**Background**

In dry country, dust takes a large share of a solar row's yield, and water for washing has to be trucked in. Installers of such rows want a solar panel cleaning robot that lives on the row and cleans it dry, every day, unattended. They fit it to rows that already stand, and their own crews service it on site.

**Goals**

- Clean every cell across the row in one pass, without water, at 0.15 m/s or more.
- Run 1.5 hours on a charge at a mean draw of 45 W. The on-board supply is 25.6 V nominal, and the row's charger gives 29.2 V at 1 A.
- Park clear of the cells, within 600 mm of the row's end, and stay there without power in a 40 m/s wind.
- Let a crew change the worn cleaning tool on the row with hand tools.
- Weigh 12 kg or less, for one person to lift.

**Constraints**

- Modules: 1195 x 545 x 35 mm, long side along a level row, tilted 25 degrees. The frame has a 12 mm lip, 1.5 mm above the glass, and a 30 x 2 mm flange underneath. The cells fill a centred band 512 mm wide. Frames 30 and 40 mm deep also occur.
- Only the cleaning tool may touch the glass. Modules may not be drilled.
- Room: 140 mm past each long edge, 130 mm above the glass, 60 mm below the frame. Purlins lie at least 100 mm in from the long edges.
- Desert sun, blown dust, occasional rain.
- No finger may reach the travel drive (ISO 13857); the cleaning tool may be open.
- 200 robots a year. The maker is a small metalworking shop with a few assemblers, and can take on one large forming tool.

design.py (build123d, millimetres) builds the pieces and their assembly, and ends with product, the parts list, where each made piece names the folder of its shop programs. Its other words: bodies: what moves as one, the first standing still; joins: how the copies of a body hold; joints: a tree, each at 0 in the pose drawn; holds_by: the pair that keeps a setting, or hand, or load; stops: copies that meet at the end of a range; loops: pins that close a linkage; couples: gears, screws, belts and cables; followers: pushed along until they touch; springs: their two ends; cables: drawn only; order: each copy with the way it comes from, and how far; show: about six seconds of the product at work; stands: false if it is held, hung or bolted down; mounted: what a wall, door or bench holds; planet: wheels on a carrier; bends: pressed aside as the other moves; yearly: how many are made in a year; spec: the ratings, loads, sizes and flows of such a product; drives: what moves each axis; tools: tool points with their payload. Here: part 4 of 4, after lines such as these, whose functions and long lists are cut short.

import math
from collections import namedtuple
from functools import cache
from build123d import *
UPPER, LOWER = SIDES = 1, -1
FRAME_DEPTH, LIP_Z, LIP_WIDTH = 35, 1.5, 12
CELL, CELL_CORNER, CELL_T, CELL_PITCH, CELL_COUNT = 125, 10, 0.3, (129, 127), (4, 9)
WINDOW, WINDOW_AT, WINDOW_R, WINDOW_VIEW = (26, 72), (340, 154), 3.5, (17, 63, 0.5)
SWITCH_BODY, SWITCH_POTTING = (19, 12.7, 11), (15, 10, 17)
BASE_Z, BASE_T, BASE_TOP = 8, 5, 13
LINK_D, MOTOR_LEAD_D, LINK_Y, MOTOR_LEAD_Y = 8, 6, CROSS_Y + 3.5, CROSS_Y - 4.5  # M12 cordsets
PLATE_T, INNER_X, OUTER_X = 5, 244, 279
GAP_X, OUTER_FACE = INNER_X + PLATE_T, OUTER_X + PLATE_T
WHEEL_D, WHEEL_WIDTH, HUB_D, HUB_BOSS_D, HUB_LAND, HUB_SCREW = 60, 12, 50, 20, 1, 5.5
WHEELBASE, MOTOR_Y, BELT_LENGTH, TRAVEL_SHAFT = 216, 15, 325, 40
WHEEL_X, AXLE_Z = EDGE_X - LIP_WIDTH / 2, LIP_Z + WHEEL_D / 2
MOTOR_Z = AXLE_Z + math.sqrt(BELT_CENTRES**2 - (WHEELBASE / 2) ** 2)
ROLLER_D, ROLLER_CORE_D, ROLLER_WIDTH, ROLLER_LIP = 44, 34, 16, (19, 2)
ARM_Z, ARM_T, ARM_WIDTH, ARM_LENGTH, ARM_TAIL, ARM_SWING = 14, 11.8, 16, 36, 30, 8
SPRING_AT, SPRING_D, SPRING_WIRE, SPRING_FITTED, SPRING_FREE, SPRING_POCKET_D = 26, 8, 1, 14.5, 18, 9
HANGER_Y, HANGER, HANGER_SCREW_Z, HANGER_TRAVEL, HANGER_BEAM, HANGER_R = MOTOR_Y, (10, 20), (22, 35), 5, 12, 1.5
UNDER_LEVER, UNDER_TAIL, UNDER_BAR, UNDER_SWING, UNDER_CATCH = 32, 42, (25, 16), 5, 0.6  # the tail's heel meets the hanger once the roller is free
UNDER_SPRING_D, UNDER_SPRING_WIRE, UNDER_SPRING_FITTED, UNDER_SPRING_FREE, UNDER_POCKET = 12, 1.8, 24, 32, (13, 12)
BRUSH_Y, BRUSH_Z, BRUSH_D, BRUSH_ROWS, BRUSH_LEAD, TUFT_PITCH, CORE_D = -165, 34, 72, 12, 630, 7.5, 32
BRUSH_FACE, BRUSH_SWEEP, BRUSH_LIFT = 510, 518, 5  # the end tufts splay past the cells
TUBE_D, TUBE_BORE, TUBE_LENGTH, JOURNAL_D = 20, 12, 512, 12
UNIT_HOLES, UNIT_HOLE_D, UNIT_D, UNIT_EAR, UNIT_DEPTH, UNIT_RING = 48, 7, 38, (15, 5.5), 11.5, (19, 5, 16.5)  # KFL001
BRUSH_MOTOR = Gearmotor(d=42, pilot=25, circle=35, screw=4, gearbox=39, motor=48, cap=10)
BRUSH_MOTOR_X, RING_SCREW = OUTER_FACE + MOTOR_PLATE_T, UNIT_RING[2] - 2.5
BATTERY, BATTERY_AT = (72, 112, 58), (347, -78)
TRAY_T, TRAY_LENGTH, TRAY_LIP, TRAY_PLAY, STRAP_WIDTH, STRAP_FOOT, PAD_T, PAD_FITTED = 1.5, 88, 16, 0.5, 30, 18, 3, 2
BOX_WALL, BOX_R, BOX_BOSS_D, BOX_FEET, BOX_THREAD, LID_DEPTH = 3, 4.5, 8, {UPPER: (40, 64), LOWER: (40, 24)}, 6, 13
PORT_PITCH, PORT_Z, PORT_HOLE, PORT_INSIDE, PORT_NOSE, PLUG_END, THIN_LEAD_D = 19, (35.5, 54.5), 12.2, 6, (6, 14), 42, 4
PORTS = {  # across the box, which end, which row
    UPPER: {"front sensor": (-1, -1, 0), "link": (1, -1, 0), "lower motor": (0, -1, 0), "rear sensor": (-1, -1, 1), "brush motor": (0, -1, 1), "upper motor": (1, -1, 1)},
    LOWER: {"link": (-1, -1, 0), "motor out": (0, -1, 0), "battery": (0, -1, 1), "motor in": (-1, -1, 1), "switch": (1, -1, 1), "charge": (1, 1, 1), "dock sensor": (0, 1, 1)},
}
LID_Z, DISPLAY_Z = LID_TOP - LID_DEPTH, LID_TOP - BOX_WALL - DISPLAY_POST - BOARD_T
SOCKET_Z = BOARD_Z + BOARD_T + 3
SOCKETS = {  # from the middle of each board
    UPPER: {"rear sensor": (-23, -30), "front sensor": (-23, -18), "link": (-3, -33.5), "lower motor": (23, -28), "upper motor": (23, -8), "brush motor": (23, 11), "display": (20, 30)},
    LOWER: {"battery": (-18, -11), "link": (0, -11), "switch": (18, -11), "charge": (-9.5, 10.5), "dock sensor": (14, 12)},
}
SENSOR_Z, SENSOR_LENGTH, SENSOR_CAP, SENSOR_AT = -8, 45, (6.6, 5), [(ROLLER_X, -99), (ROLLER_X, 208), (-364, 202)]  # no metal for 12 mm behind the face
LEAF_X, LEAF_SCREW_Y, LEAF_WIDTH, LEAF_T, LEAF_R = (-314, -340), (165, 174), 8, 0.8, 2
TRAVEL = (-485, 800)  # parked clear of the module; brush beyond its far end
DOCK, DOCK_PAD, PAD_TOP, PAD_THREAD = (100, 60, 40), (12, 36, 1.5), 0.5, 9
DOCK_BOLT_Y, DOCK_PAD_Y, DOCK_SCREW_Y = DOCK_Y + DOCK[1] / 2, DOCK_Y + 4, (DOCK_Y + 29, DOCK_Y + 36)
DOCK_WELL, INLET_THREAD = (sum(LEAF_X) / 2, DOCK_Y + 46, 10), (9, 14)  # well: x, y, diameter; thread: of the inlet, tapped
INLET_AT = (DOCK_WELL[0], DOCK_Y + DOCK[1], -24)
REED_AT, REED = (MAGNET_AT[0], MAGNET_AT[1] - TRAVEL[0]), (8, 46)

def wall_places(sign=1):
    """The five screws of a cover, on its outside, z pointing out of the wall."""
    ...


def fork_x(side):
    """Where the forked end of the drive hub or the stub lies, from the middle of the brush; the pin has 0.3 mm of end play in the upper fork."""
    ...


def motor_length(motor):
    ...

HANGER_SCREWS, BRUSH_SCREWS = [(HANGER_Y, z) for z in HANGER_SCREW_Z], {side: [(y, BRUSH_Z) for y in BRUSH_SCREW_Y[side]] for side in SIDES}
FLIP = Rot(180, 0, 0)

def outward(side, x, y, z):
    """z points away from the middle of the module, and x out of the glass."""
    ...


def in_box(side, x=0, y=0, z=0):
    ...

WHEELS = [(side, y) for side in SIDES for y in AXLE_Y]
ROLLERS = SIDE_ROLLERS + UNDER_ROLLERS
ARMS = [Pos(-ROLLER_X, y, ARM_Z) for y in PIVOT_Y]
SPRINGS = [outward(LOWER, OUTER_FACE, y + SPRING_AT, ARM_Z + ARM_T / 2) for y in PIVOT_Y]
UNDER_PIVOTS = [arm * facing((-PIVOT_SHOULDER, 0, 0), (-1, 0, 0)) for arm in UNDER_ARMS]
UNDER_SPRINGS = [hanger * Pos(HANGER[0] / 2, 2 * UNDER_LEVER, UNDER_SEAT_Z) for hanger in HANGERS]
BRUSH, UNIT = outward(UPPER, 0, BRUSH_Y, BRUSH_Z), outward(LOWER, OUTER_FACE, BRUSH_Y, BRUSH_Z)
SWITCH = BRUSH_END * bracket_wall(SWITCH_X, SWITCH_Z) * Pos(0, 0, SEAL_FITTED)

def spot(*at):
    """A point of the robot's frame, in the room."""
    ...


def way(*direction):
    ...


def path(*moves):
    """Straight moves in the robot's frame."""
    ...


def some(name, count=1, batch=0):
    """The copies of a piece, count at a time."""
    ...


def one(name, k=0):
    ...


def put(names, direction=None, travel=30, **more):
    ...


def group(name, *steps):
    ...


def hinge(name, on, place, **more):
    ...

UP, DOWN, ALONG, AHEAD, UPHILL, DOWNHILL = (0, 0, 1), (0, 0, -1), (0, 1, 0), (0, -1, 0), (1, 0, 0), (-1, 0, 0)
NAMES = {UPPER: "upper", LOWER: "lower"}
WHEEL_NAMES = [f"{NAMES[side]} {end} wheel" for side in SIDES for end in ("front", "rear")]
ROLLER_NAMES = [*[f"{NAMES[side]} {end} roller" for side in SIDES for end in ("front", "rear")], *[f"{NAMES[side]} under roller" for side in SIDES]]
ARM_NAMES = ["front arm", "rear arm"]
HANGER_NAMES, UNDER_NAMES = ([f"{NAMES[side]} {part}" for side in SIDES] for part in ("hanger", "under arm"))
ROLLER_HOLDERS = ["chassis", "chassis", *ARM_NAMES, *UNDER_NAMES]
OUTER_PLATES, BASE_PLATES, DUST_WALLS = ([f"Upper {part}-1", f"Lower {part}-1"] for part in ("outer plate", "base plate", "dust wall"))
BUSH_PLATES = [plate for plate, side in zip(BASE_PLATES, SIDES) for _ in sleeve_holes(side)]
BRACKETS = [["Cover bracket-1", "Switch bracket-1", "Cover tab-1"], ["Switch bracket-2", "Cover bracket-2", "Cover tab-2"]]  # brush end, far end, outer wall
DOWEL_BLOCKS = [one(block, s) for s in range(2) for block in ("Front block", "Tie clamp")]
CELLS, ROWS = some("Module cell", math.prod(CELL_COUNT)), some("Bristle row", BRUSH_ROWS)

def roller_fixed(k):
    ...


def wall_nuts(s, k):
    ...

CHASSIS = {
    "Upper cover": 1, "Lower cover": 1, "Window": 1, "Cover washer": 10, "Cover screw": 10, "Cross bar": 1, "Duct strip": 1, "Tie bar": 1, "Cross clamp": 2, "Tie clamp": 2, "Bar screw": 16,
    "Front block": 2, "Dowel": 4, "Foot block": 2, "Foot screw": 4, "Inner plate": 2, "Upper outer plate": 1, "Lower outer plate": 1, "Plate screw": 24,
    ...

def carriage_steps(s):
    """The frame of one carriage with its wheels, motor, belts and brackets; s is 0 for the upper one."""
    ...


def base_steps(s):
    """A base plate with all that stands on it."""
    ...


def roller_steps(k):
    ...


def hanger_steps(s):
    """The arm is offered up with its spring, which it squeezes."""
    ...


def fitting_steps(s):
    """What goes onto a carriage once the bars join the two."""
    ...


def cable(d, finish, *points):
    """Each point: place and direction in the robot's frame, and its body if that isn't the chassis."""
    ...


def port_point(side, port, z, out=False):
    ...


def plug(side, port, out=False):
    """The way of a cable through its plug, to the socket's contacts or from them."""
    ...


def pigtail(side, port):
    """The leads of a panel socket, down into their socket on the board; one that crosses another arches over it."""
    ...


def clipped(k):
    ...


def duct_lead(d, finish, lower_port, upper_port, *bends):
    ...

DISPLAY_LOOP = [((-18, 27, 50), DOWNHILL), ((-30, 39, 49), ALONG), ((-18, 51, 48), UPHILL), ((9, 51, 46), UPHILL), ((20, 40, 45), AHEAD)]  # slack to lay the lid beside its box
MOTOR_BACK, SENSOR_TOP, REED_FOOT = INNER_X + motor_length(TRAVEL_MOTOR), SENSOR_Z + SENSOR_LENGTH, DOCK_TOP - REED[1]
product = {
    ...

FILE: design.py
    "bodies": {
        "module": ["Module frame-1"],
        "chassis": [*[copy for name, count in CHASSIS.items() for copy in some(name, count)], *roller_fixed(0), *roller_fixed(1)],
        **{name: [one("Hanger", s), one("Pivot screw", 2 + s), one("Under spring", s)] for s, name in enumerate(HANGER_NAMES)},
        **{name: [one("Under arm", s), *roller_fixed(4 + s)] for s, name in enumerate(UNDER_NAMES)},
        **{f"{NAMES[side]} drive": [one("Travel motor shaft", s), *some("Pulley", 2, s), *some("Pulley screw", 2, 2 + s), one("Outboard bearing inner", s)] for s, side in enumerate(SIDES)},
        **{name: [*[one(piece, k) for piece in ("Wheel hub", "Wheel tyre", "Hub screw", "Axle", "Wheel pulley", "Pulley screw")], *some("Wheel bearing inner", 2, k)] for k, name in enumerate(WHEEL_NAMES)},
        **{name: [one("Roller arm", k), *roller_fixed(2 + k)] for k, name in enumerate(ARM_NAMES)},
        **{name: [one("Roller core", k), one("Roller tyre", k), *some("Roller bearing outer", 2, k)] for k, name in enumerate(ROLLER_NAMES)},
        "upper brush carrier": ["Brush motor-1", "Motor plate-1", *some("Brush motor screw", 4)],
        "lower brush carrier": ["Flange unit-1", "Nut plate-1", *some("Lower unit screw", 2), *some("Unit washer", 2, 1), *some("Unit nut", 2, 1)],
        "brush": [*ROWS, *some("Flinger", 2), *map(one, ("Brush tube", "Brush core", "Spring pin", "Stub pin", "Brush motor shaft", "Drive hub", "Drive screw", "Brush stub", "Flange unit ring", "Ring screw"))],
    },
    "joins": [
        ["Window-1", "Upper cover-1", "glue"], ["Battery pad-1", "Battery strap-1", "glue"], ["Magnet-1", BASE_PLATES[1], "glue"], ["Rocker switch-1", "Switch bracket-2", "snap"],
        ["Duct strip-1", "Cross bar-1", "glue"],  # with neutral silicone, which is cut when a lead is changed
        *[[one("Skirt plate", k), BASE_PLATES[k // 2], "glue"] for k in range(4)],  # with acrylic cement, as are the strips
        *[[one("Skirt strip", k), other, "glue"] for k in range(4) for other in (BASE_PLATES[k // 2], one("Skirt plate", k))],
        *[[tie, rail, "weld"] for tie in some("Bay tie", 2) for rail in ("Upper rail-1", "Lower rail-1")],  # TIG fillets; the bolt holes vent the ties
        *[[lug, "Bay tie-1", "weld"] for lug in some("Bay lug", 2)], ["Parking ramp-1", "Upper rail-1", "weld"], ["Parking ramp-2", "Lower rail-1", "weld"],  # TIG fillets, clear of the tracks
        *[[one("Base bush", k), other, "press"] for k, plate in enumerate(BUSH_PLATES) for other in (plate, one("Base sleeve", k))],
        *[[one("Outboard bearing outer", s), one("Bearing plate", s), "press"] for s in range(2)],
        *[[one("Wheel tyre", k), one("Wheel hub", k), "overmould"] for k in range(4)],
        *[[one("Roller tyre", k), one("Roller core", k), "overmould"] for k in range(6)],
        *[[one("Wheel bearing outer", k), OUTER_PLATES[k // 4] if k % 2 else one("Inner plate", k // 4), "press"] for k in range(8)],
        *[[one("Roller bearing outer", k), one("Roller core", k // 2), "press"] for k in range(12)],
        *[[one("Dowel", k), block, "press"] for k, block in enumerate(DOWEL_BLOCKS)],
        *[[nut, BRACKETS[s][k], "press"] for s in range(2) for k in range(3) for nut in wall_nuts(s, k)],
        *[[nut, sheet, "press"] for s in range(2) for name, sheet in (
            ("Foot nut", BRACKETS[s][2]), ("Dust wall nut", DUST_WALLS[s]), ("Hanger nut", OUTER_PLATES[s]), ("Unit nut", (OUTER_PLATES[0], "Nut plate-1")[s])) for nut in some(name, 2, s)],
        ["Spring pin-1", "Brush core-1", "press"], ["Spring pin-1", "Brush tube-1", "press"], ["Stub pin-1", "Brush tube-1", "press"],
        ["Flinger-1", "Drive hub-1", "press"], ["Flinger-2", "Brush stub-1", "press"],
    ],
    "joints": [
        {"name": "travel", "type": "slide", "on": "module", "moves": "chassis", "at": spot(WHEEL_X, MOTOR_Y, LIP_Z), "axis": way(*AHEAD), "range": list(TRAVEL)},
        # Each travel motor also slides up and down to tighten its belts, and is then clamped
        *[hinge(f"{NAMES[side]} drive", "chassis", outward(UPPER, side * INNER_X, MOTOR_Y, MOTOR_Z)) for side in SIDES],
        *[hinge(name, "chassis", outward(UPPER, side * WHEEL_X, y, AXLE_Z)) for name, (side, y) in zip(WHEEL_NAMES, WHEELS)],
        # On a narrower module each arm swings up to 4 degrees further in, until it meets the side plate
        *[hinge(name, "chassis", arm * FLIP, range=[0, ARM_SWING]) for name, arm in zip(ARM_NAMES, ARMS)],
        # Under a thinner frame each hanger rises as far as it can sink
        *[{"name": name, "type": "slide", "on": "chassis", "moves": name, "at": spot(SIDES[s] * OUTER_FACE, *HANGER_SCREWS[0]), "axis": way(*UP),
           "range": [-HANGER_TRAVEL, 0], "holds_by": [one("Hanger", s), OUTER_PLATES[s]]} for s, name in enumerate(HANGER_NAMES)],
        # Each under roller gives 2.8 mm at a step between modules, and follows a thinner frame by as much
        *[hinge(name, hanger, pivot * FLIP, range=[0, UNDER_SWING]) for name, hanger, pivot in zip(UNDER_NAMES, HANGER_NAMES, UNDER_PIVOTS)],
        *[hinge(name, holder, roller) for name, holder, roller in zip(ROLLER_NAMES, ROLLER_HOLDERS, ROLLERS)],
        *[{"name": f"{NAMES[side]} brush height", "type": "slide", "on": "chassis", "moves": f"{NAMES[side]} brush carrier", "at": spot(side * OUTER_FACE, BRUSH_Y, BRUSH_Z), "axis": way(*UP),
           "range": [-BRUSH_LIFT, BRUSH_LIFT], "holds_by": [carrier, plate]} for side, carrier, plate in zip(SIDES, ("Motor plate-1", "Flange unit-1"), OUTER_PLATES)],
        hinge("brush", "upper brush carrier", BRUSH * Pos(0, 0, BRUSH_MOTOR_X)),
    ],
    "loops": [{"between": ["brush", "lower brush carrier"], "at": spot(-OUTER_FACE - UNIT_RING[2] / 2, BRUSH_Y, BRUSH_Z), "axis": way(*UPHILL)}],
    "stops": [
        *[{"joint": "travel", "at": TRAVEL[k // 2], "between": [one("Roller tyre", roller), one(("End stop", "Far stop")[k // 2], k % 2)]} for k, roller in enumerate((1, 3, 0, 2))],
        *[{"joint": name, "at": ARM_SWING, "between": [one("Roller arm", k), OUTER_PLATES[1]]} for k, name in enumerate(ARM_NAMES)],
        *[{"joint": name, "at": 0, "between": [one("Roller tyre", 2 + k), "Module frame-1"]} for k, name in enumerate(ARM_NAMES)],
        *[{"joint": name, "at": -HANGER_TRAVEL, "between": [one("Hanger", s), one("Hanger screw", 2 * s + 1)]} for s, name in enumerate(HANGER_NAMES)],
        *[{"joint": name, "at": 0, "between": [one("Roller tyre", 4 + s), "Module frame-1"]} for s in range(2) for name in (HANGER_NAMES[s], UNDER_NAMES[s])],
        *[{"joint": name, "at": UNDER_SWING, "between": [one("Under arm", s), one("Hanger", s)]} for s, name in enumerate(UNDER_NAMES)],
        *[{"joint": f"{NAMES[side]} brush height", "at": at, "between": [f"{NAMES[side].title()} unit screw-1", slotted]}
          for side, slotted in zip(SIDES, ("Motor plate-1", OUTER_PLATES[1])) for at in (-BRUSH_LIFT, BRUSH_LIFT)],
    ],
    "couples": [
        *[{"follows": name, "drive": f"{NAMES[WHEELS[k][0]]} drive", "between": [one("Wheel pulley", k), one("Pulley", k)], "belt": one("Belt", k)} for k, name in enumerate(WHEEL_NAMES)],
        {"follows": "travel", "drive": WHEEL_NAMES[0], "ratio": math.pi * WHEEL_D / 360, "between": ["Module frame-1", "Wheel tyre-1"], "friction": True, "planet": True},
        *[{"follows": name, "drive": "travel", "ratio": -side * 360 / math.pi / ROLLER_D, "between": [one("Roller tyre", k), "Module frame-1"], "friction": True, "planet": True}
          for k, (name, side) in enumerate(zip(ROLLER_NAMES, (UPPER, UPPER, LOWER, LOWER, UPPER, LOWER)))],
    ],
    "followers": [{"joint": name, "between": [one("Roller tyre", 4 + s), one("Parking ramp", s)], "toward": -1} for s, name in enumerate(UNDER_NAMES)],
    "springs": [
        *[{"copy": one("Arm spring", k), "from": ["chassis", spot(*spring.position)], "to": [ARM_NAMES[k], spot(*(spring * Pos(0, 0, SPRING_FITTED)).position)]} for k, spring in enumerate(SPRINGS)],
        *[{"copy": one("Under spring", s), "from": [UNDER_NAMES[s], spot(*spring.position)], "to": [HANGER_NAMES[s], spot(*(spring * Pos(0, 0, UNDER_SPRING_FITTED)).position)]} for s, spring in enumerate(UNDER_SPRINGS)],
    ],
    "bends": [[one("Contact leaf", k), copy] for k in range(2) for copy in (one("Dock pad", k + 1), "Dock-1")],
    "drives": [
        *[{"joint": f"{NAMES[side]} drive", "by": [one("Travel motor", s), one("Travel motor shaft", s)], "rated": 1.8, "peak": 4, "speed": 360, "brake": False} for s, side in enumerate(SIDES)],
        {"joint": "brush", "by": ["Brush motor-1", "Brush motor shaft-1"], "rated": 0.7, "peak": 1.25, "speed": 1800, "brake": False},
    ],
    "tools": [{"on": "Brush core-1", "at": spot(0, BRUSH_Y, 0), "payload_kg": 0}],
    # Rails
    #   VBAT 25.6 V, 7.5 A: battery -> fuse on the power board -> rocker (10 A DC), which cuts all but charging -> link cable (4 x 1.5 mm2) -> controller. The pack's cable has two AWG 18 cores; the other power cores are AWG 20, ETFE.
    #   VMOT 25.6 V, 6.3 A: VBAT through the controller's relay and a shunt. The processor drops the relay on overcurrent, skew or low voltage; it also drops on a reset.
    #   +3V3, 1 A: step-down module on the controller, for the radio module, the current monitor, both encoders and the display.
    #   Charge 29.2 V, 1 A: the row's charger -> inlet -> reed switch, which only the docked robot's magnet closes -> dock pads -> contact leaves -> blocking diode on the power board -> fuse -> battery.
    # Loads
    #   Upper travel motor, 0.9 A, limited to 1.9 A, and its encoder: H-bridge U3 and two inputs, by the upper motor cable.
    #   Lower travel motor, 0.9 A, limited to 1.9 A, and its encoder: H-bridge U4 and two inputs, by a cable through the cross bar, and on through the power box.
    #   Brush motor, 1.4 A, limited to 2.5 A by its own driver: VMOT, speed, direction and tacho, by the brush motor cable.
    #   Front and rear end sensors, 10 mA each on VBAT: two inputs with dividers, by their own cables.
    #   Dock sensor, 10 mA on VBAT: to the power board, then by a core of the link cable to a third input.
    #     Coming home, the rear end sensor slows the robot. The dock sensor switches only in the last 6 mm, behind the ramps, with the leaves on their pads; the charge input confirms it.
    #   Display, 30 mA: I2C, by its ribbon, 120 mm long. There are no brakes and no fan.
    # Every lead ends in an M12 plug outside its box; at leaves and pads its cores end in ring terminals
    "cables": [
        cable(4, "black rubber", ((-BATTERY_AT[0] - STRAP_WIDTH / 2 - 4, BATTERY_AT[1] + BATTERY[1] / 2, PORT_Z[1] - 6), ALONG), *plug(LOWER, "battery")),
        cable(3.5, "red rubber", ((SWITCH * Pos(0, 0, -SWITCH_POTTING[2])).position, ALONG), *clipped(1), ((-306, -138, 30), (0.2, 1, 0.7)), ((-303, -100, 52), (0, 1, 0.2)), ((-305, -40, 55), ALONG), ((-320, 15, 52), (-0.3, 1, 0)), *plug(LOWER, "switch")),
        duct_lead(LINK_D, "black rubber", "link", "link", LINK_Y, 285, 24.5, 1),
        cable(3.5, "grey rubber", ((-MOTOR_BACK, MOTOR_Y, MOTOR_Z), DOWNHILL), ((-360, 10, 68), (-0.4, -0.1, -1)), ((-365, 24, 54.5), ALONG), *plug(LOWER, "motor in")),
        duct_lead(MOTOR_LEAD_D, "grey rubber", "motor out", "lower motor", MOTOR_LEAD_Y, 281, 19.5, 10),
        cable(3.5, "grey rubber", ((MOTOR_BACK, MOTOR_Y, MOTOR_Z), UPHILL), ((360, 14, 68), (0.3, 0.2, -1)), ((363.5, 30, 54.5), ALONG), *plug(UPPER, "upper motor")),
        cable(3.5, "grey rubber", ((BRUSH_MOTOR_X + motor_length(BRUSH_MOTOR) - 5, BRUSH_Y + BRUSH_MOTOR.d / 2, BRUSH_Z), ALONG, "upper brush carrier"), *clipped(0), ((344.5, 10, 50), (0, 1, 0.2)), *plug(UPPER, "brush motor")),
        cable(3, "black rubber", ((*SENSOR_AT[0], SENSOR_TOP), UP), ((297, -84, 52), (0.2, 1, 0)), ((322, 5, 42), (0.2, 1, -0.15)), *plug(UPPER, "front sensor")),
        cable(3, "black rubber", ((*SENSOR_AT[1], SENSOR_TOP), UP), ((296, 193, 52), AHEAD), ((298, 51, 54), AHEAD), ((312, 36, 54.5), UPHILL), *plug(UPPER, "rear sensor")),
        cable(3, "black rubber", ((*SENSOR_AT[2], SENSOR_TOP), UP), ((-367, 208, 51), (0.25, 1, 1)), ((-355, 213, 58), (1, -0.25, 0)), *plug(LOWER, "dock sensor")),
        *[cable(2.5, finish, ((x, LEAF_SCREW_Y[1] + 2.5, BASE_TOP + 3), ALONG), ((x, 196, 20), (0, 1, 0.5)), (((x + DOCK_WELL[0]) / 2, 212, 42), UP), *plug(LOWER, "charge"))
          for x, finish in zip(LEAF_X, ("red rubber", "black rubber"))],
        *[pigtail(side, port) for side in SIDES for port in PORTS[side] if port in SOCKETS[side]],
        cable(2, "grey rubber", port_point(LOWER, "motor in", -BOX_WALL - PORT_INSIDE), (in_box(LOWER, 0, -12, 50).position, (1, 0, -0.5)), port_point(LOWER, "motor out", -BOX_WALL - PORT_INSIDE, out=True)),
        cable(1.5, "grey rubber", ((WINDOW_AT[0] - 1, WINDOW_AT[1] + 26, DISPLAY_Z - 6), DOWN), *[(in_box(UPPER, *at).position, direction) for at, direction in DISPLAY_LOOP],
              (in_box(UPPER, *SOCKETS[UPPER]["display"], SOCKET_Z).position, DOWN)),
        *[cable(1.3, finish, *[(at, direction, "module") for at, direction in points]) for finish, points in (
            ("black rubber", (((LEAF_X[1], DOCK_SCREW_Y[1] + 2.9, PAD_TOP + 1), (1, 1, 0.5)), ((DOCK_WELL[0] - 2, DOCK_WELL[1], -6), DOWN), ((DOCK_WELL[0] - 1.3, INLET_AT[1] - INLET_THREAD[0], INLET_AT[2]), ALONG))),
            ("red rubber", (((LEAF_X[0], DOCK_SCREW_Y[1] + 2.9, PAD_TOP + 1), (-1, 1, 0.5)), ((DOCK_WELL[0] + 2, DOCK_WELL[1] - 1, -6), DOWN), ((DOCK_WELL[0] + 2, DOCK_WELL[1] - 1, REED_FOOT - 2), DOWN), ((*REED_AT, REED_FOOT), UP))),
            ("red rubber", (((*REED_AT, REED_FOOT), DOWN), ((DOCK_WELL[0], DOCK_WELL[1] + 1, REED_FOOT - 2), UP), ((DOCK_WELL[0] + 1.3, INLET_AT[1] - INLET_THREAD[0], INLET_AT[2]), ALONG))))],
    ],
    # Set screws, shoulder screws and the frame's screws go in with medium threadlocker; those through the acrylic base plates have a dry patch or a locking nut instead.
    "order": [
        group("parking bay", put("Bay tie-1"), put(some("Bay lug", 2), DOWN), put("Upper rail-1", UPHILL), put("Bay tie-2", DOWNHILL), put("Lower rail-1", DOWNHILL), put(some("Parking ramp", 2), DOWN)),
        put(["Module frame-1", "Module laminate-1", *CELLS, *some("Module ribbon", 2 * CELL_COUNT[0])]),
        put("@parking bay", ALONG, 60), put(some("Clamp jaw", 2), path=path((0, -30, 0), (0, 0, -40))), put(some("Jaw screw", 4), DOWN),
        *carriage_steps(0), *carriage_steps(1), *base_steps(0), *base_steps(1), *[roller_steps(k) for k in range(6)], hanger_steps(0), hanger_steps(1),
        group("roller brush", put("Brush tube-1"), put("Stub pin-1", UP), put(["Brush core-1", *ROWS], UPHILL, 540), put("Spring pin-1", UP, 60)),
        group("brush motor", put(["Brush motor-1", "Brush motor shaft-1"]), put("Motor plate-1", DOWNHILL), put(some("Brush motor screw", 4), DOWNHILL),
              put("Drive hub-1", DOWNHILL), put("Drive screw-1", UP), put("Flinger-1", DOWNHILL)),
        group("nut plate", put("Nut plate-1"), put(some("Unit nut", 2, 1), UPHILL)),
        group("upper cover", put("Upper cover-1"), put("Window-1", DOWN, 90)),
        group("robot",
              put("@upper carriage"), put(["Cross bar-1", "Tie bar-1"], DOWN, 100), put(some("Bar screw", 8), DOWN),
              put("@lower carriage", UP, 100), put(some("Bar screw", 8, 1), DOWN), put("Duct strip-1", DOWN),
              put("@brush motor", DOWN, 70), put(some("Unit washer", 2), UPHILL), put(some("Upper unit screw", 2), UPHILL),
              put("@nut plate", UPHILL), put(["Flange unit-1", "Flange unit ring-1"], DOWNHILL), put(some("Unit washer", 2, 1), DOWNHILL), put(some("Lower unit screw", 2), DOWNHILL),
              *fitting_steps(0), *fitting_steps(1), *[put("@" + name, DOWN, 60) for name in ROLLER_NAMES[:4]],
              # The brush goes in last, and so comes out first.
              put("@roller brush", path=path((fork_x(UPPER) - TUBE_LENGTH / 2 - 0.5, 0, 0), (0, 0, -120))), put("Flinger-2", DOWN, 60), put("Brush stub-1", DOWNHILL, 90), put("Ring screw-1", UP),
              put("@upper cover", UP, 100), put("Lower cover-1", UP, 100),
              *[put(one(name, k), Plane(at).z_dir) for k, at in enumerate(wall_places(UPPER) + wall_places(LOWER)) for name in ("Cover washer", "Cover screw")]),
        put("@robot", ALONG, 1020),
        group("dock", put("Dock-1"), put(some("Dock pad", 3), UP), put("Charger inlet-1", ALONG), put("Reed switch-1", UP, 50), put("Reed nut-1", DOWN), put(some("Pad screw", 6), UP)),
        *[put(one("End stop", k), (side, 0, 0)) for k, side in enumerate(SIDES)], put("@dock", DOWNHILL),
        *[put(some("Rail screw", 2, k), (-side, 0, 0)) for k, side in enumerate((UPPER, LOWER, LOWER))],
        *[group(f"{NAMES[side]} far stop", put(one("Stop foot", s)), put(one("Far stop", s), UP), put(some("Stop screw", 2, s), DOWN)) for s, side in enumerate(SIDES)],
        *[step for s, side in enumerate(SIDES) for step in (
            put(f"@{NAMES[side]} far stop", DOWN, 40), put(one("Clamp jaw", 2 + s), path=path((-30 * side, 0, 0), (0, 0, -40))), put(some("Jaw screw", 2, 2 + s), DOWN))],
    ],
    "show": [
        {"move": {"upper drive": -926, "lower drive": -926}, "seconds": 2.6, "steady": True},
        {"move": {"brush": -360}, "seconds": 0.4},
        {"move": {"upper drive": 1450, "lower drive": 1450, "brush": -11880}, "seconds": 6.6, "steady": True},
    ],
    "spec": {"grams": 8500 + 2900, "volts": 25.6, "watts": 45, "run_hours": 1.5},
    "stands": False,
    "mounted": ["Module frame-1", "Bay tie-2"],
}
